**Hand-over note: customer visit, structural steel workshop**

The customer makes stairs, platforms and brackets, and now carries each bar between a saw, a drill and a grinder. They want one hydraulic ironworker that punches, shears flats, angles and sections, and notches. Our dealers expect to sell 300 a year.

**Work, in steel of up to 450 N/mm²**
- 30 mm holes (for M27 bolts) in 20 mm plate, one every 10 seconds, reaching the middle of a 600 mm wide plate
- Flats 300 x 20
- Angles 120 x 12
- Channel 160 x 60, round bar 45, square bar 40
- Corner notches 70 x 90 in 10 mm plate

**Use**
- One person works it at a time, with both hands on the stock. Fingers must stay out of the cutting places.
- One shift a day, about 500 strokes, few of them at the limits above. Indoors, with scale and dust.
- All work lies between 700 and 1,400 mm above the floor.

**Site**
- The bay is 2.4 m long and 1.1 m deep, under a 2.2 m beam.
- The floor and the delivery truck allow 3.5 t, oil included.
- Supply: 400 V three-phase on 16 A fuses. They won't pull a new cable.
- Their own punching fixtures clamp with nuts for 18 mm T-slots (DIN 650).

**Money and making**
- Works cost: 14,000 euros at most.
- We are a heavy plate and machining shop. No single dedicated tool may cost more than 5,000 euros, and we have only two fitters for final assembly.

**Design reasoning**

**What the cuts ask for**

I take shear strength as 0.8 x 450 = 360 N/mm². A 30 mm hole in 20 mm plate then needs π x 30 x 20 x 360 = 679 kN. A 120 x 12 angle has 2,736 mm² of section, so 985 kN if both legs part together. The notch needs about 250 kN on its 70 mm front edge and 120 kN on its raked side. These forces act at very different places, and the layout has to deal with that.

**One straight ram, one swinging slide**

A single cylinder on a rocking beam could drive everything. With the punch 627 mm from the pivot, a 30 mm stroke would tilt the beam 2.7 degrees, so the punch would still need its own guided ram and a link. I give the punch its own cylinder.

The four shearing jobs share a second one. A straight-guided slide loses: with its cylinder over the flat shear, the 370 kN notch more than half a metre to the side would put about 200 kN m into the guides. A slide swinging about a pivot takes such loads as plain moments. Small, strong cuts go near the pivot and the notch goes at the far end. One slide, one pivot and one cylinder for four jobs also serve the cost limit.

The shear cylinder has a 170 mm bore. At 240 bar it pushes 545 kN on an arm of 0.946 m, which gives 515 kN m. Its 135 mm stroke swings the slide 8.1 degrees. The angle asks 985 kN x 0.37 m = 364 kN m, and the notch about 360 kN m. The heaviest flat, 330 x 20 laid as near the pivot as the opening allows, I put at 470 kN m, still to be tested.

**A frame that the slide runs inside**

A slide beside one thick plate would twist it: 545 kN at 83 mm offset is 45 kN m. I use two S355 plates, 50 mm thick and 70 mm apart, with the 66 mm slide between them. A cast frame would need a pattern far above the tool limit.

The slide has no room to grow thicker between the plates, so its steel has to be stronger. I expect S355 to carry the 364 kN m of the specified angle, but to yield locally when an oversize one stalls the slide at 515. S690QL yields at 650 N/mm² in this thickness instead of 325, so the slide should carry at least 2 x 364 = 728 kN m. The stress behind that 364 still has to be worked out.

Every extra 10 mm on both plates adds roughly 210 kg, so I stay at 50 to keep a margin under 3.5 t. Extra metal goes where it works: a core fills the gap round the throat. The throat lies 360 mm behind the punch axis and runs into the lower jaw on a 150 mm radius. The welds of core and bed stop short of that edge. I estimate 200 N/mm² there, to be checked with strain gauges.

**Holding the punch cylinder**

The barrel carries a welded tongue, 69 mm thick, pinned between the plates. The punch axis is 250 mm from the pins' middle, and the pins are 262 mm apart. Each pin takes 912 x 250 / 262 = 870 kN sideways plus half the punch force, close to 1,000 kN in all. On 100 mm pins in two 50 mm plates that is 100 N/mm² of bearing pressure.

The ram is 140 mm thick and runs in the gland and in a bronze bush below it. An arm in a slot keeps it from turning.

**Pivot, pads and blades**

The 120 x 12 angle loads the pivot with about 770 kN. On a 120 mm pin and a 66 mm long bronze bush that is 97 N/mm² at under one degree a second, and 137 on a stall. Whether greased bronze bears this isn't shown; its maker's limit must be obtained, and the pin thickened if need be. Six bronze pads guide the slide's faces. They adjust from outside, and the rear three, which take the blades' thrust, come out with their plugs.

One flat blade, 490 x 90 x 25, serves above and below and has four edges. That saves a second type and delays regrinding. Channel blades are fitted, and a spare pair for round and square bar goes in from the front.

**Living with 16 amps**

Two pumps would let two people work, but each 7.5 kW motor draws 14.5 A. The brief has one operator, so one pump serves one cylinder at a time. At 14 cm³ and 1,450 rpm it gives 20 L/min.

At 240 bar the pump asks 24 x 14 / 2π = 53.5 N m, and the motor is rated 49.4. With losses, about 200 bar is the continuous limit. That sets the punch bore. At 200 bar, 220 mm gives 760 kN and still punches the hole; 200 mm would give 628 kN, so every such hole would overload the motor. At 240 bar the ram has 912 kN.

Started direct on line, the motor would take about seven times 14.5 A, some 100 A, more than these fuses can be relied on to carry. A soft starter with its own overload trip is set to hold it to 33 A, which a 16 A gG fuse carries for 10 s. A third of the current leaves a ninth of the starting torque, 110 / 9 = 12 N m. The pump runs free through the open unloading valve and at 10 bar asks 1 x 14 / 2π = 2.2 N m, so the start takes about a second. A star-delta starter would need more room in the cabinet, and seven cores to the motor instead of four.

**Base, heights and hands**

The tank, pump and switchgear sit in the welded base under a deck at 610 mm. A separate power unit would take bay length and need hoses across the floor. The deck puts flats and notches at 812 mm, the punch at 980 and angles at 1,103.

Pedals leave both hands free, and a cutting stroke runs only while a pedal is held. Hold-downs, a stripper 25 mm above the die, rear flaps and a notch guard cover the blades. The shear goes down only with that guard lowered.

**Making 300 a year**

Plates are flame or laser cut, so changes cost no tooling. The frame is welded, stress relieved and then bored, because welding would move finished pin bores. Cylinder barrels are honed after welding for the same reason. Hoods are folded 2 mm sheet. The die holders and the rod clevis are sand cast, with draft and machining stock. Blades are sawn or milled soft, hardened and ground.

Motor, pump, coupling, valves, seals, switches, relays, pedals and fasteners are bought. The directional valves bolt to one drilled block with standard NG6 faces.

**Order for two fitters**

1. Weld, join, machine and paint base and frame.
2. Fit the front pads and lower flat blade, then bring the slide in from the notcher's end on a sling. Pin it, screw in the top spacer and set the rear pads.
3. Fit the fixed angle blades and the section blades. Build both cylinders on the bench, pin them in, and add the punch tooling and its table.
4. Fit the tank cover, pump set, block and pipes.
5. Fit stroke switches and switchgear, then the notcher's die, the other tables and the hold-downs. Run the cables and close up with hoods and guards. Test-cut at each station.

**Check against the brief**

- 30 mm hole in 20 mm plate: met, 760 kN at continuous pressure against 679.
- A hole every 10 s: met. A 30 mm stroke takes 3.4 s down and 2 s up.
- Middle of a 600 mm plate: met, 360 mm of throat with the fence and the work lamp taken off the table.
- Flat 300 x 20: to be tested. It must lie toward the pivot; farther out it can stall the slide. The guide needs a stop to keep it there.
- Angle 120 x 12: met in force, 364 of 515 kN m; the slide's stress and the pivot's bronze are still to be confirmed.
- Round 45 and square 40: met; the openings are 53 and 50 mm, and the round bar needs about 360 kN m.
- Channel 160 x 60: it passes the opening. The force is to be tested, since the slide can part only about 2,300 mm² at once there. If the customer's section is larger, the blades must be stepped to part web and flanges in turn.
- Notch 70 x 90: met, with a tool 80 x 110.
- Work heights: met, 812 to 1,266 mm, within 700 to 1,400.
- Bay: met, 2,070 x 937 x 1,912 mm overall in 2,400 x 1,100 x 2,200.
- Mass: met as drawn, about 3,200 of 3,500 kg with oil; the changes below must stay within the rest. That comes from adding up the pieces, 3,089 kg, and 130 litres of oil, 113 kg, so the first machine is weighed.
- 16 A: met on starting, with 33 A for about a second; running is to be tested on the fuses, and so is a start with cold oil. The machine draws 15 A at rated load, but the motor is overloaded for seconds above about 200 bar.
- 18 mm T-slots: met, three in the punch bed.
- Fingers kept out: missed at the punch on thin plate, where up to 25 mm stays open under the stripper. Before release the stripper must become adjustable in height, so that it can be set down to each plate with no room for a finger; the punch must then stop lower on its way up, with its tip still inside the stripper, and the posts have to be worked out anew for the stripping force. The other guards await the safety assessment.
- Duty: to be tested. Full-load strokes have a finite fatigue life, which must be worked out for the throat and its welds at 500 strokes a day, few of them at full load.
- Works cost and tool limit: not costed, which must be done before release. One cylinder for four shearing jobs, one pump and a welded frame serve them; the main dedicated tools are the casting patterns and a gasket die.
- Two fitters for 300 a year: not shown. That is more than one machine every working day, so the fitting hours have to be added up.
- Scale and dust: not shown. The rods have wipers and the cabinet door a seal; the cabinet's tightness is to be tested.

Stalling on an oversize angle yields the front plate locally, and a hardened blade that loses its seat can break beside the operator. Before release the plate must be strengthened there to bear the full 515 kN m, at some cost in mass; where the metal goes, and how much, has to be worked out. None of the changes due before release is in the model yet: it still has the fixed stripper with its present posts and punch stop, the front plate unstrengthened, and no stop for flats.

Trade-offs I accept: the flat shear's guide is fixed square, so it cuts no mitres. Most thin covers are deburred and coated, not chamfered. Still open: I have no proven way to take the return filter out whole once the machine is built; that must be tried on the first one, and the filter moved if it fails.

design.py (build123d, millimetres) builds the pieces and their assembly, and ends with product, the parts list, where each made piece names the folder of its shop programs. Its other words: bodies: what moves as one, the first standing still; joins: how the copies of a body hold; joints: a tree, each at 0 in the pose drawn; stops: copies that meet at the end of a range; loops: pins that close a linkage; followers: pushed along until they touch; order: each copy with the way it comes from, and how far; show: about six seconds of the product at work; along: threaded on before the wire is fixed; pushed: stays until it is moved on; yearly: how many are made in a year; spec: the ratings, loads, sizes and flows of such a product; drives: what moves each axis; tools: tool points with their payload; harnesses: wires and cables with their ends, holds and runs, cut to length; fills: oil, gas, sand, potting or vacuum in a vessel, not drawn. Part 1 of 8:

FILE: design.py
"""Two-cylinder hydraulic ironworker, 90 t: punch, flat shear, angle shear, section shear and notcher."""
import math

from build123d import *


FRONT, REAR, LEFT, RIGHT, UP, DOWN = (0, -1, 0), (0, 1, 0), (-1, 0, 0), (1, 0, 0), (0, 0, 1), (0, 0, -1)
SIDES = (-1, 1)  # front and rear, or left and right
SLANT = Vector(1, 0, -1).normalized()  # the way in which the angle screw and the flat hold-down close
CUT = Mode.SUBTRACT

# Black cap screws are of class 12.9. Every thread on ram, slide, pins, blades and pump set is locked with medium threadlocker; those into the tank are sealed.
# Thread: pitch, clearance hole, cap head, socket, counterbore
METRIC = {4: (0.7, 4.5, 7, 3, 8), 5: (0.8, 5.5, 8.5, 4, 10), 6: (1, 6.6, 10, 5, 11), 8: (1.25, 9, 13, 6, 15), 10: (1.5, 11, 16, 8, 18),
          12: (1.75, 13.5, 18, 10, 20), 16: (2, 17.5, 24, 14, 26), 20: (2.5, 22, 30, 17, 33)}
WASHER = {10: (10.5, 20, 2), 12: (13, 24, 2.5), 20: (22, 44, 4)}  # bore, outside, thickness
SUNK = {thread: thread + 1 for thread in METRIC}  # depth of a counterbore that hides a cap head
RELIEF = 2.5  # width of a thread's undercut in pitches, DIN 76
G14, G12, G34, G14_PITCH, G_PITCH, PORT_DEEP = 13.16, 20.96, 26.44, 1.337, 1.814, 18  # pipe threads ISO 228
NIPPLE_D, NIPPLE_PITCH, NIPPLE_DEEP, GREASE_WAY = 8, 1, 10, 5  # grease nipples DIN 71412
QUENCH_R, SEAT_R, DRILL_POINT = 0.8, 0.5, 0.18  # hardened pieces: turned and milled inside corners, height of a hole's cone in diameters
# Every cut blank is deburred on both sides before it is folded, welded or coated; that is left undrawn
EDGE_BREAK = 0.5  # chamfer on the cut edges that a hand runs along
SLIDING_PLAY = 0.05  # bright bar in a reamed hole
BUSH_CLOSING = 0.15  # a bush is bored so much larger, for its bore closes as it is pressed in
DRAFT, CAST_R, CAST_STOCK = 1.5, 6, 4  # sand castings: degrees, corner radius, stock on machined faces
LEAN = math.tan(math.radians(DRAFT))

# Base
BASE_X, BASE_Y, DECK_Z, FOOT_T = 930, 400, 610, 25
DECK_T, END_T, WALL_T, MAT_T = 15, 20, 6, 4
INNER_X, UNDER_DECK = BASE_X - END_T, DECK_Z - DECK_T
WALL_Y = 390
INNER_Y, FLOOR_Z = WALL_Y - WALL_T, FOOT_T + WALL_T
SILL_T, SILL_TOP, WALL_FOOT = 8, 210, 190  # the tank's sides lap over the walls
SILL_Y = WALL_Y + SILL_T
FOOT_Y, FOOT_GUSSET_Y, ANCHOR_HOLE = 350, 324, 18
EAR_W, EAR_T, EAR_OUT, EAR_Y, EAR_Z = 70, 20, 70, 345, 394
BULKHEAD_X, CABINET_BACK_Y, BAFFLE_X = -388, -130, -40
TANK_Z, TANK_TOP_T = 213, 8
OPENING_Z, DOOR_OPENING_X, PANEL_OPENING_X = (226, 578), (-890, -405), (-350, 875)
DRAIN, DRAIN_BOSS_D, DRAIN_BOSS_L = (809, 46), 32, 20
LEVEL_GAUGE, LEVEL_BOLTS, LEVEL_GAUGE_T = (600, 146), 76, 22
PANEL_X, PANEL_Z, SHEET_T, BEND_R = (-375, 903), (218, 589), 2, 2
PANEL_SCREWS = [(x, z) for x in (-366, 893) for z in (284, 526)]
LOUVRES = [(x, 327 + 43 * k) for x in (-139, 655) for k in range(6)]
LOUVRE_L, LOUVRE_H, LOUVRE_OUT = 68, 16, 7
PIPE_SLOT_X, PIPE_SLOT_Y = (-385, 225), 140  # behind the rear plate
SLOT_COVER_SCREWS = [(x, 152) for x in (-360, -80, 200)]
CABLE_WAY, CABLE_EXIT_Z, CABLE_EXIT_D = (-340, 0), 1680, 30  # up between the side plates
CONDUIT_D, CONDUIT_WALL, CONDUIT_Z = 28, 1.5, (500, 1600)  # keeps the cables off the slide
BULKHEAD_HOLES, BULKHEAD_HOLE = [(y, 550) for y in (-320, -280, -240, 170)], 30  # cables to motor, valves, frame and rear
CABINET_HOLES = [(x, 140) for x in (-750, -715, -680)]  # cables to both pedals and the rear
BIN_TOP, BIN_H, BIN_W, BIN_OUT = 572, 170, 180, 80
BIN_CHAMFER, HANDLE_HOLES, HANDLE_DROP = 25, 90, 45
BIN_SCREWS = [(s * HANDLE_HOLES / 2, BIN_TOP - 18) for s in SIDES]
BIN_STUD, KEYHOLE = (13, 8, 3), (15, 8.4, 14)  # head, shoulder and its length; eye, slot and lift

# Cabinet
DOOR_X, DOOR_Z, DOOR_Y, DOOR_DEEP = (-908, -386), (218, 591), -405, 13
DOOR_SEAL_W, DOOR_SEAL_T = 8, 3  # the door's rim presses 1 into it
HINGE_D, HINGE_Z = 10, (286, 519)
HINGE = (DOOR_X[1] + HINGE_D / 2, -WALL_Y - HINGE_D / 2)
LATCH = (-860, 405)
BUTTON_X, BUTTON_Z, BUTTON_HOLE = [-787 + 67.5 * k for k in range(5)], 490, 22.3
BUTTON_NOTCH = (3.2, 24.1)  # keeps a device from turning, IEC 60947-5-1: width, size over hole and notch
LEGEND_X, LEGEND_Z, LEGEND_T = (-834, -466), (452, 556), 1
INLET_Y, INLET_Z, INLET_W, INLET_H = -225, 440, 150, 250  # plate for isolator and supply cable
INLET_SCREWS = [(INLET_Y + a * 65, INLET_Z + b * 115) for a in SIDES for b in SIDES]
ISOLATOR_Z, SUPPLY_Z = 495, 380
GEAR_PLATE_X, GEAR_PLATE_W, GEAR_PLATE_Z, GEAR_PLATE_Y = -635, 440, (232, 572), CABINET_BACK_Y - 20
GEAR_PLATE_SCREWS = [(GEAR_PLATE_X + s * 182, z) for s in SIDES for z in (246, 530)]
RAIL_Z, RAIL_L, RAIL_HOLES = (460, 280), 380, 300  # DIN rails 35 x 7.5
RAIL_DEVICES = {"Motor breaker": (0, 1, 53.4, 85, 73.5), "Contactor": (0, 1, 45, 85, 102.5), "Soft starter": (0, 1, 45, 125, 155),
                "Control breaker": (0, 1, 35.6, 85, 73.5), "Power supply": (0, 1, 40, 125, 118.5), "Output breaker": (0, 1, 17.8, 85, 73.5),
                "Safety relay": (0, 2, 22.5, 100, 120.5), "Control relay": (0, 4, 15.8, 78, 70), "Hold relay": (0, 1, 6.2, 80, 94),
                "Earth terminal": (1, 4, 6.2, 47.7, 47.5), "Terminal": (1, 50, 6.2, 47.7, 47.5)}  # rail, count, width, height, depth
DUCT_Z, DUCT_DEEP, DUCT_WALL, DUCT_SLOT_PITCH, DUCT_SCREW_IN = (353, 559.5), 60, 1.5, 20, 40
DUCTS = {"Top": (25, GEAR_PLATE_W), "Middle": (40, GEAR_PLATE_W), "Side": (25, 170)}  # width, length
BASE_STUD, DOOR_STUD, INLET_STUD = (-850, 170), (-550, 390), (INLET_Y - 30, 420)  # earth points
STUD_FLANGE, LUG_T, EARTH_NUT_H, EARTH_WASHER = 0.8, 0.8, 5.2, (6.4, 11, 0.7)
END_STOP, TIE_MOUNT_H, TIE_PITCH, GLAND_L, FERRULE_L = (9.5, 50, 34), 6, 145, 26, 35
PEDAL_X, PEDAL_Y, PEDAL_GLAND_X, PEDAL_GLAND_Z = (-820, -170), 280, (-560, -440), 470  # pedals stowed on the rear deck
LEAD_D, LEAD_COIL_X, LEAD_COIL_D, LEAD_TURNS = 7, (-630, -360), 190, 6  # each lead is 4 m long, and lies coiled beside its pedal

# Frame
GAP_Y, PLATE_T, FRAME_TOP = 35, 50, 1772  # gap and plate thickness
FACE_Y = GAP_Y + PLATE_T
FRAME_X, THROAT_X, NOSE_X, HEAD_X = (-907, 916), -440, 670, -645
THROAT_Z, THROAT_R, HEAD_Z = (900, 1237), (150, 90), 1325
CORE_X, CORE_TOP, CORE_BACK = (-660, CABLE_WAY[0] - CONDUIT_D / 2), 1285, 12  # the frame is solid round the throat; the core stands back for its fillet welds
PUNCH_BED_X, PUNCH_BED_Y, PUNCH_BED_Z = (-918, -500), 200, (791, 836)
BED_GUSSET_X, SLUG_HOLE = (-800, -615), 50
T_SLOT_PITCH, T_SLOT_W, T_SLOT_HEAD, T_SLOT_LIP, T_SLOT_DEEP = 124, 18, 30, 18, 30  # DIN 650
KEEL_X, KEEL_Z, SHEAR_KEEL_Z, NOTCH_KEEL_Z, KEEL_PLAY = (-860, 860), 420, 550, 530, 1  # the side plates reach down through the deck, under the throat, the flat shear and the notcher
BOLSTER_X, REAR_SILL_Z = (10, 480), 685  # a square bar between the plates shares the flat shear's cut with the rear one
HAND_HOLE_X, REAR_HAND_HOLE_X, HAND_HOLE_Z = (110, 400), (-250, 20), (1545, 1690)
RATING_X, RATING_Z = (-400, -242), (1357, 1444)
RATING_SCREWS = [(x - 7 * a, z - 7 * b) for a, x in zip(SIDES, RATING_X) for b, z in zip(SIDES, RATING_Z)]
NOTCH_BED_X, NOTCH_BED_Y, NOTCH_BED_Z = (650, 918), 150, (675, 715)
NOSE_R = 60  # the nose sweeps into the notcher's jaw inside a notch of the bed; the bed's welds end 30 short of this radius, and leave its ears free
LUG_X, LUG_W, LUG_Z, LUG_EYE_Z, LUG_EYE = -76, 222, (1700, 1912), 1854, 60
SPACER, SPACER_PITCH = (330, 1740), 70  # screwed in when the slide's sling has passed
SPACER_SCREWS = [(SPACER[0] + s * SPACER_PITCH / 2, SPACER[1]) for s in SIDES]
BOSS_D, WELD_GAP, WINDOW_R = 50, 2, 30

# Shear slide
PIVOT, PIVOT_D, PIVOT_BUSH_D = (-173, 817), 120, 135  # pin and bush
CAP_TAIL, CAP_TAIL_SCREWS = (80, 110), [(s * 22, -92) for s in SIDES]  # the rear cap holds the pin to the frame by its tail
CAP_D, CAP_T, CAP_SCREW_R, CAP_SCREW_ANGLES = 124, 12, 49, (90, 156, 336)
SLIDE_Y, SLIDE_TOP, SLING_X = GAP_Y - 2, 1480, 165  # half thickness, top edge, eye bolt
SLIDE_HEEL, SLIDE_NOSE = (-318, 680), (840, 1232)  # corners round the pivot and round the rod pin
PADS, PAD_D, PAD_T, PAD_THREAD, PAD_PITCH = [(184, 1365), (-171, 953), (570, 841)], 57, 14, 24, 2
PAD_BACK_OFF, PAD_SCREW_L = 2, 55  # the pads sink into their recesses while the slide goes in
PAD_Y, PAD_HEXAGON, PAD_POCKET, PAD_SPIGOT = SLIDE_Y + 0.04, (17, 6), 20, 50
REAR_PADS = [*PADS[:2], (556, 841)]  # these take the blades' thrust; each sits in the cup of a threaded plug, and comes out with it
PLUG_THREAD, PLUG_L, PLUG_CUP, PLUG_HEXAGON, PLUG_NUT = 60, 64, 5, (36, 10), (80, 11, 7, 3)  # the nut: outside, height, width and depth of its slots
BLADE_T, BLADE_GAP, EDGE_RELIEF = 25, 0.5, 0.4  # the pads set the slide back for a gap of up to 2, the gap screws close it
FIXED_SEAT, MOVING_SEAT = -GAP_Y - BLADE_T, -GAP_Y + BLADE_GAP + BLADE_T
SLIDE_SUNK, PLATE_SUNK = 17, 12  # counterbores of the blade screws

# Flat shear
TABLE_Z, TABLE_T, SLOT_W, KEY_H = 812, 15, 14, 3
FLAT_X, FLAT_L, FLAT_H, RAKE = 222, 490, 90, 8
FLAT_BOLTS, FLAT_JACKS = [139 * (k - 1.5) for k in range(4)], [139 * (k - 1) for k in range(3)]
FLAT_OPENING = 44  # between the edges, at the blades' middle
FLAT_WINDOW_Z, OUTLET_Z = (TABLE_Z - TABLE_T - 2, 900), (REAR_SILL_Z, 870)  # the front and the rear window
FLAT_WINDOW_ENDS = (25, WINDOW_R)  # they reach so far beyond the blade
TABLE_LIP_L = 450  # the table reaches through the window to the blade
SHEAR_TABLE_X, SHEAR_TABLE_Y, SHEAR_TABLE_SUNK = (-90, 535), -290, 10
BRACKET_X, BRACKET_W, BRACKET_Z = (-61, 506), 35, (712, 772)
SHEAR_TABLE_SCREWS = [(x, y) for x in BRACKET_X for y in (-265, -105)]
GUIDE_X, GUIDE_Y, GUIDE_TRAVEL, FENCE_T = 192, -225, (-235, 260), 12
GUIDE_KEY_L, GUIDE_KEY_DEEP = 40, 6  # flats of the cross key's tongues, depth of the lower one
HOLD_Y, HOLD_T, HOLD_TRAVEL = -113, 25, 51  # flat hold-down: back face, thickness, travel
HOLD_X, HOLD_Z = (-141, 552), (852, 1032)
HOLD_KNOBS, HOLD_BLOCK = [(-9, 955), (470, 955)], (-134, 1014)
HOLD_SLOT_W, SIGHT_W, KNOB_THREAD, KNOB_STUD, HOLD_BLOCK_W = 16.4, 14, 16, 50, 48
HOLD_SIGHTS = [(-54, 866, 964), (51, 874, 1010), (140, 874, 1010), (272, 874, 1010), (361, 874, 1010), (448, 866, 936)]  # x, from z, to z

# Angle shear
STATION_Y, STATION_T = -150, 25  # face and thickness of the angle and section hold-downs
ANGLE_CORNER, ANGLE_WINDOW_L = (60, 1103), 172  # with the slide down, the moving blade passes this window
ANGLE_LIP = 10  # the inserts stand so far into the window
ANGLE_INSERT_L, ANGLE_INSERT_W, ANGLE_INSERT_BOLTS, ANGLE_INSERT_JACKS = 160, 50, 70, 124
ANGLE_BLADE, ANGLE_BLADE_BOLTS = 160, [(-50, 50), (-120, 50), (-50, 120)]
ANGLE_OVERLAP = (10, 3)  # at the end of the stroke the blade has passed the upright and the level insert so far
ANGLE_BOLTS = [(-24, 1333), (-170, 1187), (89, 1074)]
ANGLE_RIBS = ANGLE_BOLTS[:2]
ANGLE_GUIDES, ANGLE_GUIDE_PITCH = [(-29, 1078, 0), (85, 1192, 90)], 100
SLEEVE, SLEEVE_D, SLEEVE_L = (-59, -172, 1222), 48, 90
HAND_THREAD, HAND_PITCH, GRIP_D, GRIP_L, TANG_D, TANG_L, GRIP_PIN = 24, 3, 32, 45, 16, 25, 5

# Section shear
SECTION, SECTION_W, SECTION_H, SECTION_R = (327, 1183), 140, 230, 55  # blades
SECTION_PLAY, BLADE_COVER_T = 1, 15  # the moving blade rests so far up and left, and passes the fixed blade's seat with this play
SECTION_BLADE_BOLTS, BLADE_COVER_BOLTS = ([(a * x, b * z) for a in SIDES for b in SIDES] for x, z in ((53, 45), (90, 30)))
BLADE_OPENING_R = 6.5  # corners of the milled openings, clear of the stock's own
SPARE_BLADE_X, SPARE_BLADE_Y = (560, 710), 275  # the pair that is not in use lies on the rear deck
UPRIGHT_X, UPRIGHT_W, SECTION_Z = (162, 459), 44, (1036, 1338)
SECTION_BOLTS = [(x, z) for x in UPRIGHT_X for z in (1060, 1314)]
SECTION_SLOT_Z, SECTION_SLOT_W, SETTING_LINE_X, SETTING_LINE = (1059, 1311), 10.3, range(195, 430, 20), (2, 0.3)  # line: width, depth
SECTION_SLOTS = [((start, z), (420, z)) for start, z in zip((202, 224), SECTION_SLOT_Z)]
FENCE_BAR_X, FENCE_BAR_W, FENCE_BAR_T, FENCE_DOWEL = 279, 52, 20, 10
BRACE_Z, BRACE_SCREW_X, BRACE_TRAVEL = 1185, (193, 214, 235), (-7, 30)
PRESS_SCREW, PRESS_BRACKET_Z, PRESS_FOOT_AT, PRESS_THREAD, PRESS_PITCH = (329, -200), (1351, 1391), -112, 36, 2
PRESS_NUT_Z = (PRESS_BRACKET_Z[0] - PRESS_BRACKET_Z[1], 16)

# Notcher
NOTCH_X, NOTCH_W, NOTCH_L, NOTCH_PLAY = 800, 80, 110, 0.5  # tool's front face, width, length, and play to the knives
NOTCH_TOOL_Z, NOTCH_TOOL_BOLTS, NOTCH_TOOL_GRIP = (788, 802, 856), (-90, -42), 35  # heel, toe and seat at the end of the stroke
NOTCH_DOWELS, NOTCH_DOWEL_D, NOTCH_DOWEL_L, NOTCH_DOWEL_DEEP = (-66, -18), 16, 40, 20  # they take the side thrust of a corner notch
NOTCH_DOWEL_TIGHT, NOTCH_DOWEL_SLIP = 0.015, 16.04  # m6, driven to the bottom in the slide; the tool's ground holes slip over them
KNIFE_W, KNIFE_BOLTS, KNIFE_SUNK = 30, 60, 11
NOTCH_HOLDER_X, NOTCH_HOLDER_Y, NOTCH_FLANGE_Z = (684, 863), (92, 135), 757
NOTCH_STUDS = [(x, s * 114) for s in SIDES for x in (722, 778, 834)]
NOTCH_TABLE_X, NOTCH_TABLE_Y = (690, 1070), 300
NOTCH_TABLE_SCREWS = [(x, s * 82) for x in (715, 845) for s in SIDES]
NOTCH_FENCE_X, NOTCH_LEVER_Y, NOTCH_FENCE_TRAVEL = 962, 265, (-55, 60)
STOP_LUG_Y, STOP_SCREW_Z = 112, 738
NOTCH_CHUTE, NOTCH_CHUTE_SLOPE, NOTCH_CHUTE_T = (690, 769), 35, 6  # its upper edge; it runs through the bed and between the side plates to the bin
NOTCH_BRIDGE_X, DECK_NOTCH_X = 888, 904  # slugs pass under the end of the bed and through the edge of the deck
SLUG_WAY_Y = NOTCH_W / 2 + 3
NOTCH_CHUTE_HALF = [(0, SLUG_WAY_Y - 2), (100, SLUG_WAY_Y - 2), (100, SLUG_WAY_Y), (294, SLUG_WAY_Y)]  # narrow in the die holder, wide in the bed
FINGER_SCREWS, FINGER_Z, FINGER_TAIL_X = [(624, 854), (654, 854)], (834, 874), 608
FINGER_T, FINGER_SUNK, FINGER_TIP, FINGER_TIP_W = 30, 22, (745, 56), 24  # a groove in the side plate carries each finger, which is cranked in to the tool

# Punch station
PUNCH_X, PUNCH_STROKE, PUNCH_RAISE = -800, 80, 40  # the ram waits at mid stroke
PUNCH_BORE, PUNCH_OD, PUNCH_ROD = 220, 300, 140  # bore and rod
PUNCH_BARREL_Z, GUIDE_Z = (1357, 1785), (1172, 1322)
PUNCH_GLAND_L, PUNCH_PISTON_H, PUNCH_PISTON_THREAD, PUNCH_BOLT_CIRCLE = 163, 90, 100, 262
STOP_H, CAP_FLANGE, GLAND_SCREWS, PORT_FLAT, PORT_WAY = 20, 25, 12, 92, 11  # the stops leave a ring of room at each port
PUNCH_FLANGE = PUNCH_BARREL_Z[0] - GUIDE_Z[1]
PUNCH_PISTON_Z = PUNCH_BARREL_Z[0] + PUNCH_GLAND_L + STOP_H + PUNCH_STROKE - PUNCH_RAISE
PUNCH_CAP_Z = PUNCH_PISTON_Z + PUNCH_PISTON_H + PUNCH_RAISE
PUNCH_PORT_Z, PUNCH_PORT_ANGLE = (PUNCH_BARREL_Z[0] + PUNCH_GLAND_L + STOP_H / 2, PUNCH_CAP_Z + STOP_H / 2), 60
CAP_WELD, CAP_SEAT = (35, 13), (5, 3)  # the cap lies on a ledge in the barrel, under a V for its weld: depth and width of each
TONGUE_PINS, TONGUE_PIN_D, TONGUE_FLAT = [(-535, 1425), (-565, 1685)], 100, PUNCH_OD / 2 - 4
TONGUE_Y, TONGUE_SCREW = GAP_Y - 0.5, (-450, 1560)  # a set screw in each side plate takes up the tongue's play
TONGUE_BEVEL, EYE_BEVEL, CAP_BEVEL, ROOT_FACE = 30, 20, 18, 3  # weld preparations
PUNCH_SLING_X = 50  # from the axis to the eye bolt over the cylinder's centre of gravity
RAM_END, RAM_BUSH_D, RAM_THREAD, RAM_THREAD_L, GUIDE_CIRCLE = 1215, 155, 48, 47, 184
RAM_GUIDE_D, HEAD_PLATE_W = (214, 248), 124
RAM_NIPPLE = (0, 115, 75)  # on the guide's rear
GUIDE_SCREW_ANGLES, HEAD_SCREW_ANGLES, GUIDE_SUNK = (45, 135, 225, 315), (65, 115, 245, 295), 20
HEAD_PLATE_Z, KEY_ARM_Z, KEY_ARM_W, KEY_ARM_T, KEY_ARM_GRIP, KEY_SEAT_DEEP = 1147, 1250, 30, 25, 80, 10
ARM_COVER_X, ARM_COVER_Y, ARM_COVER_T = (-830, -694), -172, 3
ARM_COVER_SCREWS = [(-805, -150), (-760, -150)]
PUNCH_SEAT, PUNCH_L, PUNCH_D, PUNCH_BODY, PUNCH_HEAD, PUNCH_HEAD_H, NUT_THREAD = 1105, 100, 30, 34, 44, 10, 64
NUT_PITCH, NUT_D, NUT_SLOTS, ADAPTOR_FLATS = 2, 84, (6, 10, 4), (70, 60, 85)  # slots: count, width, depth; flats: across, from, to
ADAPTOR_D, ADAPTOR_NOSE, ADAPTOR_STUD = 80, 37, 45
DIE_Z, DIE_D, DIE_H, DIE_PLAY, DIE_SCREW_DROP = 980, 70, 32, 2, 7
POST_Y, POST_D, STRIPPER_Z, STRIPPER_T, STRIPPER_NUT = 75, 20, 1005, 25, (36, 18)
PUNCH_HOLDER_X, PUNCH_HOLDER_Y, PUNCH_FLANGE_Z = (-850, -628), (92, 150), 866
PUNCH_STUDS = [(x, s * T_SLOT_PITCH) for s in SIDES for x in (-810, -760, -663)]
PUNCH_TABLE_X, PUNCH_TABLE_Y, PUNCH_TABLE_Z, DIE_BOSS_D = (-812, -470), 230, 977, 85
PUNCH_TABLE_SCREWS = [(-790, 74), (-660, 74), (-660, 25), (-735, 25)]
PUNCH_FENCE_X, PUNCH_LEVER_Y, PUNCH_FENCE_TRAVEL = -622, 150, (-127, 45)
LAMP, LAMP_HEAD, LAMP_MAGNET = (-511, -195), (-535, 1194), (40, 5)
STRIP_T, STUD_SLOT = 12, 24
RULE_L, RULE_W, RULE_T = 300, 13, 1

# Shear cylinder, measured down from its top pin
TOP_PIN, ROD_PIN, SHEAR_PIN_D, SHEAR_BUSH_D = (620, 1680), (732, 1115), 80, 90
SHEAR_BORE, SHEAR_OD, SHEAR_ROD, SHEAR_STROKE = 170, 220, 100, 135
SHEAR_GLAND_L, SHEAR_FLANGE, SHEAR_PISTON_H, SHEAR_PISTON_THREAD, SHEAR_BOLT_CIRCLE = 45, 25, 60, 72, 195
SHEAR_CAP_Z, SHEAR_PISTON_Z = -90, -210
SHEAR_BARREL_Z = (SHEAR_PISTON_Z - SHEAR_STROKE - STOP_H - SHEAR_GLAND_L, SHEAR_CAP_Z - CAP_FLANGE)
SHEAR_PORT_Z = (SHEAR_PISTON_Z - SHEAR_STROKE - STOP_H / 2, SHEAR_PISTON_Z + SHEAR_PISTON_H + STOP_H / 2)
SHEAR_LENGTH, CLEVIS_H, CLEVIS_FORK, CLEVIS_GAP, CLEVIS_Y, CLEVIS_THREAD = math.dist(TOP_PIN, ROD_PIN), 125, 92, 2 * GAP_Y, GAP_Y + 30, 64
SHEAR_ROD_END = CLEVIS_H - SHEAR_LENGTH - SHEAR_PISTON_Z
SHEAR_LEAN = math.degrees(math.atan2(ROD_PIN[0] - TOP_PIN[0], TOP_PIN[1] - ROD_PIN[1]))
SHEAR_ARM, SHEAR_STAND = math.dist(PIVOT, ROD_PIN), math.dist(PIVOT, TOP_PIN)
ARM_ANGLES = [math.acos((SHEAR_ARM ** 2 + SHEAR_STAND ** 2 - (SHEAR_LENGTH + out) ** 2) / (2 * SHEAR_ARM * SHEAR_STAND)) for out in (0, SHEAR_STROKE)]
SWING = math.degrees(ARM_ANGLES[1] - ARM_ANGLES[0])  # of the slide, over the whole stroke
KEEPER_D, KEEPER_T, PIN_HEAD, PIN_PLAY, CLEVIS_R, CLEVIS_ROOT, CLEVIS_STUD = 114, 6, 8, 0.06, 65, 10.5, 32
ROD_PITCH, LOCK_SCREW, LOCK_SCREW_L, SPANNER_HOLE, ROD_FLATS, CLEVIS_LOCK_Z = 3, 8, 20, 12, (90, 14), 106  # both cylinders
EYE_TOP, LOAD_VALVE_L = 75, 55

# Seals of both cylinders, as radial depth and height
PISTON_SEAL, ROD_SEAL, WIPER, GUIDE_RING, O_CORD = (10, 16), (10, 12), (6, 7), (2.5, 12), 5
O_GROOVE, SEAL_SQUEEZE, RING_PLAY = 6, 2.4, 0.2  # squeeze and play on the diameter
WIPER_AT, ROD_SEAL_AT, ROD_RING_AT = 3, 18, 40  # from the gland's outer face
GLAND_O_AT, SPIGOT_O_AT, SPIGOT_L, ROD_THREAD_AT = 15, 5, 18, 23  # from the gland's inner face; from the rod's shoulder
BACK_UP_T = 1.5  # a PTFE back-up ring on the air side keeps each gland's O-ring out of the gap
BACK_UP_AT = GLAND_O_AT + O_GROOVE / 2 + BACK_UP_T
O_LEAD_IN_L, O_LEAD_IN_ANGLE = 4, 18  # the piston's mouth, ISO 3601-2

# Stroke controls
SWITCH_ROD_D, DOG_D, SWITCH_AXIS, SWITCH_FREE, SWITCH_HOLES, SWITCH_PRESS = 10, 22, 12.5, 31, 20, 3
DOG_FLAT, DOG_RAMP, STRIP_LIFT = 4, 8, 15  # half of a dog's crest, its ramps; the upper dog is set so low that the punch rises clear of the work
SWITCH_REACH = DOG_D / 2 + SWITCH_FREE - SWITCH_PRESS
SWITCH_TAIL, SWITCH_T, SWITCH_ENTRY = 55, 30, 12  # from the screws to the gland's seat, thickness, from that seat to the terminals
SWITCH_ROD_L = {"punch": 310, "shear": 530}
SWITCH_PLATE_Y, SWITCH_PLATE_T, SWITCH_POSTS = -135, 5, [(-632, 1405), (-632, 1485)]
PUNCH_SWITCH_ROD, PUNCH_SWITCH_Z = (-720, SWITCH_PLATE_Y - SWITCH_PLATE_T - SWITCH_AXIS), (1370, 1520)
STROKE_PIN, STROKE_ROD_Y, STROKE_ROD_Z = (-40, 1540), -FACE_Y - SWITCH_AXIS, 1562
STROKE_PIN_D, STROKE_PIN_L, STROKE_THREAD, STROKE_STUD, DRIVER_SLOT = 16, 78, 12, 20, (2, 3)
STROKE_GUIDE_X, SHEAR_SWITCH_X, SHEAR_DOG_X = (-300, 95), (-182, -48), (-178, -150)  # the dogs trip their switches just before the piston's stops, and either can be set over 90 of the rod's travel

# Hoods
HOOD_TOP, HOOD_Y, PUNCH_HOOD_Y = FRAME_TOP + SHEET_T, 162, 182
PUNCH_HOOD_X, PUNCH_HOOD_Z, MID_HOOD_Z = (-839, -468), 1320, 1500
SHEAR_HOOD_X, SHEAR_HOOD_Z, SHEAR_HOOD_HEEL = (441, 885), 916, 612
PUNCH_HOOD_SCREWS = [(-484, 1484), (-484, 1348)]
SHEAR_HOOD_SCREWS = [(479 + 40.5 * k, 1427 - 138 * k) for k in range(4)]
HOOD_TABS = [(-327, 1488), (194, 1488)]
TOP_SCREW_Y, TOP_SCREW_X = 55, {"punch": (-625, -490), "middle": (-420, 100, 400), "shear": (470, 670)}
PUNCH_ACCESS, SHEAR_ACCESS, ACCESS_L, ACCESS_W, ACCESS_SCREWS = (-714, 1453), (-168, 1549), 252, 90, 238
GUARD_X, GUARD_Z, GUARD_KNOB, GUARD_TRAVEL, GUARD_PLAY = 816, (936, 1158), (851, 982), 120, 0.3
INTERLOCK, INTERLOCK_HOLES, INTERLOCK_SOCKET, INTERLOCK_PAD = (26, 36, 14), 22, 8, (25, 36, 8)  # coded magnetic switch on the rear hood
GUARD_MAGNET, GUARD_SHUT = (GUARD_X + 14, 1138), 110  # the guard is let down so far before the shear may cut
GUARD_SENSOR, GUARD_GROMMET = ((GUARD_X - 15, z) for z in (GUARD_MAGNET[1] - GUARD_SHUT, 1120))
WING_X, WING_Y, WING_TOP, WING_ROOT_Z = 666, 146, 1075, 1020  # the guard's wings rise inside the hood, and close the notcher's sides when it is let down
LEG_SLOT, WING_SIGHT_X, WING_SIGHT_W = (NOTCH_X + 2, 12, 70), range(700, 790, 20), 8  # an angle's standing leg passes the wings: from x, width, height
REAR_LOOM_X = -245  # down the rear plate, beside the pipes

# Power unit
MOTOR = (420, -170, 390)  # middle of the flange face; the shaft points to the left
BELL_L, MOTOR_RAIL_T, PUMP_BOLTS = 136, 20, 106.4  # IEC 132 B5 and SAE A
BELL_FEET = [(x, s * 135) for s in SIDES for x in (-100, -40)]
PUMP_W, PUMP_PORT_BACK, PUMP_PORT_DOWN = 84, 56, 16
PUMP_PORTS = (MOTOR[0] - BELL_L - PUMP_PORT_BACK, MOTOR[2] - PUMP_PORT_DOWN)
PIPE_D, PIPE_WALL, PIPE_R, PIPE_Y, SUCTION_D, SUCTION_WALL = 16, 2.5, 32, 105, 22, 1.5
BANJO_H, BANJO_SEAT, BANJO_REACH = 28, 24, 40
RISER_X, RISER_CLAMP_Z = (-360, -330, -300, -270), (900, 1350)
SHEAR_PIPE_Z, SHEAR_PIPE_END, PIPE_CLAMP_X, LOW_RUN_Z = (1590, 1560), 150, 60, (430, 460)
MANIFOLD_L, MANIFOLD_W, MANIFOLD_H = 380, 65, 115
MANIFOLD = (-40, PIPE_Y - BANJO_H / 2 - MANIFOLD_W / 2)
GALLERY_Y, GALLERY_Z, VALVE_X, CARTRIDGE_X, MANIFOLD_BOLT_X = 15, 90, (-145, 145), (-35, 35), (-80, 80)
GALLERY_D, GALLERY_L, GAUGE_WAY, MANIFOLD_SUNK = PORT_WAY, MANIFOLD_L / 2 + VALVE_X[1] + 8, 5, 13
NG6_PORTS = {"P": (1.25, -10.4), "A": (-7.55, 0), "T": (1.25, 10.4), "B": (9.95, 0)}  # ISO 4401-03
NG6_WAY, NG6_BOLTS = 7.5, [(-20.25, 15.5), (20.25, 16.25), (20.25, -16.25), (-20.25, -15.5)]
CAVITY_THREAD, CAVITY_PITCH = 22.23, 1.814  # size 10, 7/8-14 UNF
CAVITY = [(CAVITY_THREAD, 19), (20.4, 24), (15.87, 37), (8.5, MANIFOLD_W / 2 + GALLERY_Y + 1)]  # diameter, depth
CAVITY_SEAT, CAVITY_LEAD_IN = [(24, 0), (22.7, 2.5)], [(17, 24), (15.87, 25.5)]  # 15 degrees for the O-ring under the hexagon, 20 for the nose seal
WORK_PORT_Z, CHECK_H = {"A": 25, "B": 65}, 40
FILTER_REACH, FILTER_PORT_Z, FILTER_BOLTS = 67, 29.4, 115
FILTER = (MANIFOLD[0] - MANIFOLD_L / 2 + FILTER_REACH, -200)
TANK_COVER, TANK_COVER_SIZE, TANK_OPENING_SIZE, GASKET_T = (130, -240), (300, 200, 10), (270, 144, 15), 2
TANK_COVER_SCREWS = [(x, s * 87) for x in (-137, 0, 137) for s in SIDES]
SUCTION, BREATHER = (PUMP_PORTS[0], MOTOR[1] - PUMP_W / 2 - BANJO_H / 2), (60, -260)
STRAINER_Z = 145

# Back gauge
GAUGE_BAR, GAUGE_BAR_D, GAUGE_FLAT, GAUGE_BAR_END, GAUGE_STOP_Y, GAUGE_STOP_T = (FLAT_X, 960), 35, 2.5, 480, 300, 30
GAUGE_SENSOR_D, GAUGE_SENSOR_L, GAUGE_SENSOR_Z, GAUGE_LEG_W = 8, 50, TABLE_Z + 5, 14
GAUGE_THREAD, GAUGE_PITCH, GAUGE_STUD = 24, 3, 36

# Outlets of the shears
FLAPS = {"Outlet": (160, 1295, 15, 290), "Flat shear": (FLAT_X, 890, 23, 204)}  # middle of the rod in x and z; from the rod to the top and to the lower edge
FLAP_PITCH, FLAP_OUT, FLAP_FACE, FLAP_PLAY = 290, 22, 18, 0.5  # from flap to flap, from the rear plate to the rod, from the rod to the face
FLAP_ROD_D, FLAP_LUG_T, FLAP_LUG_W, FLAP_WASHER = 10, 15, 28, (6.4, 12, 1.6)
FLAP_ROD_L = 2 * FLAP_PITCH + FLAP_LUG_T
FLAP_SWING = {name: math.degrees(math.atan2(FLAP_FACE, top) + math.asin(FLAP_OUT / math.hypot(FLAP_FACE, top))) for name, (_, _, top, _) in FLAPS.items()}  # until its top edge meets the plate
CHUTE_W, CHUTE_T, CHUTE_BEND_R, CHUTE_SLOPE, CHUTE_END_Y = FLAT_L - 2, 3, 4, 35, 230
CHUTE_SCREWS = [(FLAT_X + 225 * k, CHUTE_END_Y - 14) for k in (-1, 0, 1)]

# Motor, IEC 132M B5
IEC_MOTOR_P = 300  # flange diameter
IEC_MOTOR_LA = 14  # flange thickness
IEC_MOTOR_BOLTS = 265  # bolt circle M, four holes at 45 degrees
IEC_MOTOR_HOLE = 15  # thread of the holes in B14, clear hole in B5
IEC_MOTOR_N = 230  # spigot diameter j6
IEC_MOTOR_T = 4  # spigot height
IEC_MOTOR_NECK = 230  # diameter behind the flange
IEC_MOTOR_D = 38  # shaft diameter
IEC_MOTOR_E = 80  # shaft length from the flange's face
IEC_MOTOR_F = 10  # key width
IEC_MOTOR_GA = 41  # shaft's underside to the key's top
IEC_MOTOR_KEY = 70  # key length
IEC_MOTOR_TAP = 12  # centre thread in the shaft's end
IEC_MOTOR_AC = 258  # housing diameter over the fins
IEC_MOTOR_LB = 425  # length behind the flange's face
IEC_MOTOR_AD = 188  # axis to the top of the terminal box
IEC_MOTOR_BOX = 120  # terminal box width and length
MOTOR_ENTRY = (IEC_MOTOR_BOX / 2 + 3, 154.5, -137)  # cable entry M25


# ---------------------------------------------------------------- places

def facing(at, z, x=None):
    """A place whose z axis points along z."""
    return Location(Plane(origin=at, z_dir=z, x_dir=x))


def on_face(x, y, z, turn=0):
    """A place on the machine's face, turned anticlockwise as the operator sees it."""
    return Pos(x, y, z) * Rot(0, -turn, 0)


def polar(radius, angle, centre=(0, 0)):
    return centre[0] + radius * math.cos(math.radians(angle)), centre[1] + radius * math.sin(math.radians(angle))


def spot(place, x=0, y=0, z=0):
    """Where a point of a placed piece lies."""
    return tuple((place * Pos(x, y, z)).position)


def way(place, x=0, y=0, z=0):
    """Where a direction of a placed piece points."""
    return tuple(Vector(spot(place, x, y, z)) - place.position)


def seen(place, corners):
    """An outline (x, z, corner radius) of a placed piece, in the machine's x and z."""
    return [(*spot(place, x, 0, z)[::2], *radius) for x, z, *radius in corners]


def at_x(points, x):
    return [(x, y, z) for y, z in points]


def at_y(points, y):
    return [(x, y, z) for x, z in points]


def at_z(points, z):
    return [(x, y, z) for x, y in points]


def bolt_circle(diameter, angles, centre=(0, 0)):
    return [polar(diameter / 2, a, centre) for a in angles]


GLAND_ANGLES = [360 / GLAND_SCREWS * (k + 0.5) for k in range(GLAND_SCREWS)]
CAP_SCREWS = bolt_circle(2 * CAP_SCREW_R, CAP_SCREW_ANGLES, PIVOT)
TAIL_SCREWS = seen(on_face(PIVOT[0], 0, PIVOT[1]), CAP_TAIL_SCREWS)
BASE_ENDS = [Rot(0, 0, 90 - 90 * s) * Pos(BASE_X, 0, 0) for s in SIDES]  # x points outward
RAM = Pos(PUNCH_X, 0, 0)
SHEAR_CYLINDER = on_face(TOP_PIN[0], 0, TOP_PIN[1], SHEAR_LEAN)
CLEVIS, CLEVIS_LOCK = SHEAR_CYLINDER * Pos(0, 0, -SHEAR_LENGTH), facing((CLEVIS_THREAD / 2 + LOCK_SCREW_L, 0, CLEVIS_LOCK_Z), RIGHT)
RAISED = on_face(PIVOT[0], 0, PIVOT[1], SWING) * Pos(-PIVOT[0], 0, -PIVOT[1])  # from the end of the cut to rest
STROKE_ROD_TRAVEL = math.ceil(seen(RAISED.inverse(), [STROKE_PIN])[0][0] - STROKE_PIN[0])
LOWER_BLADE = on_face(FLAT_X, FIXED_SEAT, TABLE_Z - FLAT_H / 2)
UPPER_BLADE = on_face(FLAT_X, MOVING_SEAT - BLADE_T, TABLE_Z + FLAT_OPENING, RAKE) * Pos(0, 0, FLAT_H / 2)
ANGLE_INSERTS = [on_face(ANGLE_CORNER[0] - ANGLE_INSERT_L / 2, FIXED_SEAT, ANGLE_CORNER[1] - ANGLE_INSERT_W / 2),
                 on_face(ANGLE_CORNER[0] + ANGLE_INSERT_W / 2, FIXED_SEAT, ANGLE_CORNER[1] + ANGLE_INSERT_L / 2, 90)]
MOVING_ANGLE = RAISED * Pos(ANGLE_CORNER[0] + ANGLE_OVERLAP[0], MOVING_SEAT - BLADE_T, ANGLE_CORNER[1] - ANGLE_OVERLAP[1])
SECTION_BLADES = [on_face(SECTION[0] - lead, y, SECTION[1] + lead) for y, lead in ((FIXED_SEAT, 0), (MOVING_SEAT - BLADE_T, SECTION_PLAY))]
NOTCH_TOOL = RAISED * Pos(NOTCH_X, 0, NOTCH_TOOL_Z[2])
KNIVES = [*(Pos(NOTCH_X + NOTCH_PLAY - NOTCH_L / 2, s * (NOTCH_W / 2 + NOTCH_PLAY + KNIFE_W / 2), TABLE_Z) for s in SIDES),
          Pos(NOTCH_X + NOTCH_PLAY + KNIFE_W / 2, 0, TABLE_Z) * Rot(0, 0, 90)]
LOWER_BLADE_SCREWS, UPPER_BLADE_SCREWS = (seen(blade, [(x, 0) for x in FLAT_BOLTS]) for blade in (LOWER_BLADE, UPPER_BLADE))
INSERT_SCREWS, INSERT_JACKS = ([p for insert in ANGLE_INSERTS for p in seen(insert, [(s * apart / 2, 0) for s in SIDES])] for apart in (ANGLE_INSERT_BOLTS, ANGLE_INSERT_JACKS))
GAP_SCREWS = seen(LOWER_BLADE, [(x, 0) for x in FLAT_JACKS]) + INSERT_JACKS
FIXED_SECTION_SCREWS, MOVING_SECTION_SCREWS = (seen(blade, SECTION_BLADE_BOLTS) for blade in SECTION_BLADES)
BLADE_COVER_SCREWS, ANGLE_BLADE_SCREWS = seen(SECTION_BLADES[0], BLADE_COVER_BOLTS), seen(MOVING_ANGLE, ANGLE_BLADE_BOLTS)
KNIFE_SCREWS = [spot(knife, s * KNIFE_BOLTS / 2)[:2] for knife in KNIVES for s in SIDES]
GUIDE_BARS = [on_face(x, STATION_Y, z, turn) for x, z, turn in ANGLE_GUIDES]
GUIDE_BAR_SCREWS = [p for bar in GUIDE_BARS for p in seen(bar, [(s * ANGLE_GUIDE_PITCH / 2, 0) for s in SIDES])]
HOLD_NUT = facing((HOLD_BLOCK[0], HOLD_Y - HOLD_T / 2, HOLD_BLOCK[1]), -SLANT, REAR)
ANGLE_NUT = facing(SLEEVE, -SLANT, REAR)
PRESS_NUT = Pos(*PRESS_SCREW, PRESS_BRACKET_Z[1])
GRIP_AT = {"hold": 115, "angle": 125, "press": 172}  # from each nut to its screw's grip
THREAD_FROM = {"hold": -26, "angle": -57}  # and to the other end of its thread
LIMIT_SWITCHES = [*(facing((PUNCH_SWITCH_ROD[0] + SWITCH_REACH, SWITCH_PLATE_Y - SWITCH_PLATE_T, z), FRONT, UP) for z in PUNCH_SWITCH_Z),
                  *(facing((x, -FACE_Y, STROKE_ROD_Z + SWITCH_REACH), FRONT, LEFT) for x in SHEAR_SWITCH_X)]
SWITCH_SCREWS = [spot(switch, s * SWITCH_HOLES / 2) for switch in LIMIT_SWITCHES for s in SIDES]
STROKE_GUIDE_SCREWS = [(x, STROKE_ROD_Z + s * 18) for x in STROKE_GUIDE_X for s in SIDES]
PIPE_CLAMPS = [*(facing(((RISER_X[k] + RISER_X[k + 1]) / 2, PIPE_Y, z), REAR, RIGHT) for k in (0, 2) for z in RISER_CLAMP_Z),
               facing((PIPE_CLAMP_X, PIPE_Y, sum(SHEAR_PIPE_Z) / 2), REAR, UP)]
DRIVE = facing(MOTOR, LEFT, DOWN)  # the terminal box faces the front
PUMP = facing((MOTOR[0] - BELL_L, *MOTOR[1:]), RIGHT, UP)
BLOCK = Pos(*MANIFOLD, TANK_Z)
VALVE_SEATS = [Pos(x, 0, MANIFOLD_H) * Rot(0, 0, 180) for x in VALVE_X]
DUCT_SEATS = {name: [facing((GEAR_PLATE_X + x, GEAR_PLATE_Y - SHEET_T, z), FRONT, along) for x in offsets]
              for name, offsets, z, along in (("Top", [0], DUCT_Z[1], RIGHT), ("Middle", [0], DUCT_Z[0], RIGHT),
                                              ("Side", [s * (GEAR_PLATE_W - DUCTS["Side"][0]) / 2 for s in SIDES], RAIL_Z[0], UP))}
DUCT_SCREWS = [seat * Pos(s * (DUCTS[name][1] / 2 - DUCT_SCREW_IN), 0, DUCT_WALL) for name, seats in DUCT_SEATS.items() for seat in seats for s in SIDES]
GEAR_PLATE_NUTS = [*((GEAR_PLATE_X + s * RAIL_HOLES / 2, z) for z in RAIL_Z for s in SIDES), *(spot(screw)[::2] for screw in DUCT_SCREWS)]

# Banjo couplings: z out of the port, x along the pipe
WORK_PORTS = [(x - NG6_PORTS[port][0], MANIFOLD_W / 2, WORK_PORT_Z[port]) for x in VALVE_X for port in "AB"]
VALVE_BANJOS = [facing(spot(BLOCK, *port), REAR, out) for port, out in zip(WORK_PORTS, (LEFT, LEFT, RIGHT, UP))]
PUNCH_PORTS = [facing((*polar(PUNCH_OD / 2 - 3, PUNCH_PORT_ANGLE), z), (*polar(1, PUNCH_PORT_ANGLE), 0), (*polar(1, PUNCH_PORT_ANGLE - 90), 0)) for z in PUNCH_PORT_Z]

SHEAR_PORTS = [facing((0, SHEAR_OD / 2 - 2, z), REAR, (math.cos(math.radians(a)), 0, math.sin(math.radians(a)))) for z, a in zip(SHEAR_PORT_Z, (115, 160))]
PUMP_OUTLET = Vector(PUMP_PORTS[0], MOTOR[1] + PUMP_W / 2, PUMP_PORTS[1])
PRESSURE_PORT, TANK_PORT = (Vector(spot(BLOCK, s * MANIFOLD_L / 2, s * GALLERY_Y, GALLERY_Z)) for s in (1, -1))
PRESSURE_BEND = Vector(PRESSURE_PORT.X + BANJO_H / 2, PUMP_OUTLET.Y + BANJO_H / 2, PRESSURE_PORT.Z)
PRESSURE_BANJOS = [facing(PUMP_OUTLET, REAR, PRESSURE_BEND - PUMP_OUTLET - Vector(0, BANJO_H / 2, 0)), facing(PRESSURE_PORT, RIGHT, FRONT)]
FILTER_PORT = Vector(TANK_PORT.X, FILTER[1], TANK_Z + FILTER_PORT_Z)
RETURN_BANJOS = [facing(TANK_PORT, LEFT, FILTER_PORT - TANK_PORT), facing(FILTER_PORT, LEFT, TANK_PORT - FILTER_PORT)]
SUCTION_BANJO = facing((PUMP_PORTS[0], MOTOR[1] - PUMP_W / 2, PUMP_PORTS[1]), FRONT, DOWN)
BANJOS = [*VALVE_BANJOS, *(RAM * port for port in PUNCH_PORTS), *PRESSURE_BANJOS, *RETURN_BANJOS, *(SHEAR_CYLINDER * port for port in SHEAR_PORTS)]


# ---------------------------------------------------------------- features

def oblong(u0, u1, v0, v1, radius=0):
    return [(u0, v0, radius), (u1, v0, radius), (u1, v1, radius), (u0, v1, radius)]


def outline(plane, corners):
    """A sketch from corners (u, v) or (u, v, radius)."""
    with BuildSketch(plane) as sketch:
        with BuildLine():
            Polyline(*[c[:2] for c in corners], close=True)
        make_face()
        for u, v, *radius in corners:
            if radius and radius[0]:
                fillet(sketch.vertices().sort_by_distance((u, v, 0))[0], radius[0])
    return sketch.sketch


def slot(plane, a, b, width):
    """A sketch of a slot between the centres a and b."""
    with BuildSketch(plane) as sketch:
        SlotCenterPoint(((a[0] + b[0]) / 2, (a[1] + b[1]) / 2), b, width)
    return sketch.sketch


def hexagon(z, across):
    with BuildSketch(Plane.XY.offset(z)) as sketch:
        RegularPolygon(across / 2, 6, major_radius=False)
    return sketch.sketch


def along_x(corners, x0, x1, mode=Mode.ADD):
    """Extrudes an outline in y and z."""
    extrude(outline(Plane.YZ.offset(x0), corners), x1 - x0, dir=RIGHT, mode=mode)


def along_y(corners, y0, y1, mode=Mode.ADD):
    """Extrudes an outline in x and z."""
    extrude(outline(Plane.XZ.offset(-y0), corners), y1 - y0, dir=REAR, mode=mode)


def along_z(corners, z0, z1, mode=Mode.ADD):
    """Extrudes an outline in x and y."""
    extrude(outline(Plane.XY.offset(z0), corners), z1 - z0, dir=UP, mode=mode)


def slot_y(a, b, width, y0, y1):
    extrude(slot(Plane.XZ.offset(-y0), a, b, width), y1 - y0, dir=REAR, mode=CUT)


def slot_z(a, b, width, z0, z1):
    extrude(slot(Plane.XY.offset(z0), a, b, width), z1 - z0, dir=UP, mode=CUT)


def block(x0, x1, y0, y1, z0, z1, mode=Mode.ADD):
    with Locations(((x0 + x1) / 2, (y0 + y1) / 2, (z0 + z1) / 2)):
        Box(abs(x1 - x0), abs(y1 - y0), abs(z1 - z0), mode=mode)


def boss(points, along, diameter, length, mode=Mode.ADD):
    with Locations(*[facing(p, along) for p in points]):
        Cylinder(diameter / 2, length, align=(Align.CENTER, Align.CENTER, Align.MIN), mode=mode)


def drill(points, along, diameter, depth):
    boss(points, along, diameter, depth, CUT)


def pointed(point, along, diameter, depth):
    """A blind hole of a hardened piece, which ends in the drill's cone."""
    drill([point], along, diameter, depth)
    with Locations(facing(Vector(point) + Vector(along) * depth, along)):
        Cone(diameter / 2, 0, DRILL_POINT * diameter, align=(Align.CENTER, Align.CENTER, Align.MIN), mode=CUT)


def clear(points, along, thread, depth, sunk=0):
    """Clearance holes for a screw, counterbored if its head is sunk."""
    drill(points, along, METRIC[thread][1], depth)
    if sunk:
        drill(points, along, METRIC[thread][4], sunk)


def hard_clear(points, along, thread, depth, sunk):
    """Counterbored holes of a hardened piece, whose seats have a round corner."""
    d = METRIC[thread][4]
    clear(points, along, thread, depth)
    with BuildPart(mode=Mode.PRIVATE) as counterbore:
        turned([(0, 0), (d, 0), (d, sunk, SEAT_R), (0, sunk)])
    with Locations(*[facing(p, along) for p in points]):
        add(counterbore.part, mode=CUT)


def disc(diameter, z0, z1, mode=Mode.ADD):
    boss([(0, 0, z0)], UP, diameter, z1 - z0, mode)


def turned(profile, mode=Mode.ADD):
    """Revolves a profile of (diameter, z) about z."""
    revolve(outline(Plane.XZ, [(d / 2, *rest) for d, *rest in profile]), Axis.Z, mode=mode)


def relief(thread, pitch, shoulder, side=-1):
    """The profile of an outside thread's undercut, DIN 76, from the thread to the shoulder; side is -1 if the thread lies below."""
    z, neck = shoulder + side * RELIEF * pitch, thread - 1.5 * pitch
    return [(thread, z), (neck, z), (neck, shoulder)]


def groove(inside, outside, z, height):
    turned(oblong(inside, outside, z, z + height), CUT)


def outer_edges(piece, ways, sides):
    """The edges in which the outermost faces that look these ways meet those on these sides."""
    pairs = [(Vector(a), Vector(b)) for a in ways for b in sides]
    return [edge for a, b in pairs for edge in piece.edges().filter_by(Axis((0, 0, 0), a.cross(b))).group_by(Axis((0, 0, 0), a + b))[-1]]


def folded(corners, flanges, t=SHEET_T, r=BEND_R, plane=Plane.XZ):
    """A sheet whose outer face lies on the plane, with its corners anticlockwise. flanges: {side: outside depth}, folded back at inside radius r."""
    points = [Vector(*c) for c in corners]
    runs = [(b - a).normalized() for a, b in zip(points, points[1:] + points[:1])]
    outs = [Vector(run.Y, -run.X) for run in runs]
    starts = [p - out * (r + t) * (k in flanges) for k, (p, out) in enumerate(zip(points, outs))]
    flat = [starts[k] + runs[k] * ((starts[k - 1] - starts[k]).dot(outs[k - 1]) / runs[k].dot(outs[k - 1])) for k in range(len(points))]
    extrude(outline(plane, [(p.X, p.Y) for p in flat]), t, dir=-plane.z_dir)
    for k, depth in flanges.items():
        following = (k + 1) % len(points)
        a = flat[k] + runs[k] * max(t / 2 * ((k - 1) % len(points) in flanges), (points[k] - flat[k]).dot(runs[k]))  # corner relief
        b = flat[following] - runs[k] * t / 2 * (following in flanges)
        out, run = (plane.from_local_coords(v) - plane.origin for v in (outs[k], runs[k]))
        section = Plane(origin=plane.from_local_coords(a), x_dir=out, z_dir=run)
        with BuildSketch(section) as bend:
            with BuildLine():
                CenterArc((0, r + t), r + t, -90, 90)
                Polyline((r + t, r + t), (r + t, depth), (r, depth), (r, r + t))
                CenterArc((0, r + t), r, -90, 90)
                Line((0, 0), (0, t))
            make_face()
        extrude(bend.sketch, (b - a).length, dir=run)


def make_ring(inside, outside, height):
    """A plain ring: washer, seal, guide ring or spacer."""
    with BuildPart() as ring:
        disc(outside, 0, height)
        disc(inside, 0, height, CUT)
    return ring.part


def make_bush(inside, outside, length):
    """A bronze bush with lead-ins and a grease groove, 0.1 tight in its seat."""
    bore, d, half = inside + BUSH_CLOSING, outside + 0.1, length / 2
    with BuildPart() as bush:
        turned([(bore, -half), (d - 2, -half), (d, 2 - half), (d, half - 2), (d - 2, half), (bore, half)])
        groove(inside - 1, inside + 3, -2, 4)
    return bush.part


# ---------------------------------------------------------------- base

def make_base_floor():
    with BuildPart() as floor:
        block(-INNER_X, INNER_X, -WALL_Y, WALL_Y, 0, WALL_T)
    return floor.part


def base_wall():
    block(-INNER_X, INNER_X, 0, WALL_T, WALL_FOOT, UNDER_DECK)
    along_y(oblong(*PANEL_OPENING_X, *OPENING_Z, 10), 0, WALL_T, CUT)
    drill(at_y(PANEL_SCREWS, 0), REAR, 6, WALL_T)


def make_front_wall():
    with BuildPart() as wall:
        base_wall()
        along_y(oblong(*DOOR_OPENING_X, *OPENING_Z, 10), 0, WALL_T, CUT)
    return wall.part


def make_rear_wall():
    with BuildPart() as wall:
        base_wall()
        drill([(x, 0, PEDAL_GLAND_Z) for x in PEDAL_GLAND_X], REAR, 16, WALL_T)
    return wall.part


def make_front_sill():
    with BuildPart() as sill:
        block(-INNER_X, INNER_X, 0, SILL_T, FOOT_T, SILL_TOP)
        chamfer(outer_edges(sill, [FRONT], [UP, DOWN]), EDGE_BREAK)
        drill(at_y([DRAIN], 0), REAR, 20, SILL_T)
    return sill.part


def make_rear_sill():
    with BuildPart() as sill:
        block(-INNER_X, INNER_X, 0, SILL_T, FOOT_T, SILL_TOP)
        chamfer(outer_edges(sill, [REAR], [UP, DOWN]), EDGE_BREAK)
        drill([(LEVEL_GAUGE[0], 0, LEVEL_GAUGE[1] + s * LEVEL_BOLTS / 2) for s in SIDES], REAR, 10, SILL_T)
    return sill.part


def make_drain_boss():
    return make_ring(G12, DRAIN_BOSS_D, DRAIN_BOSS_L)
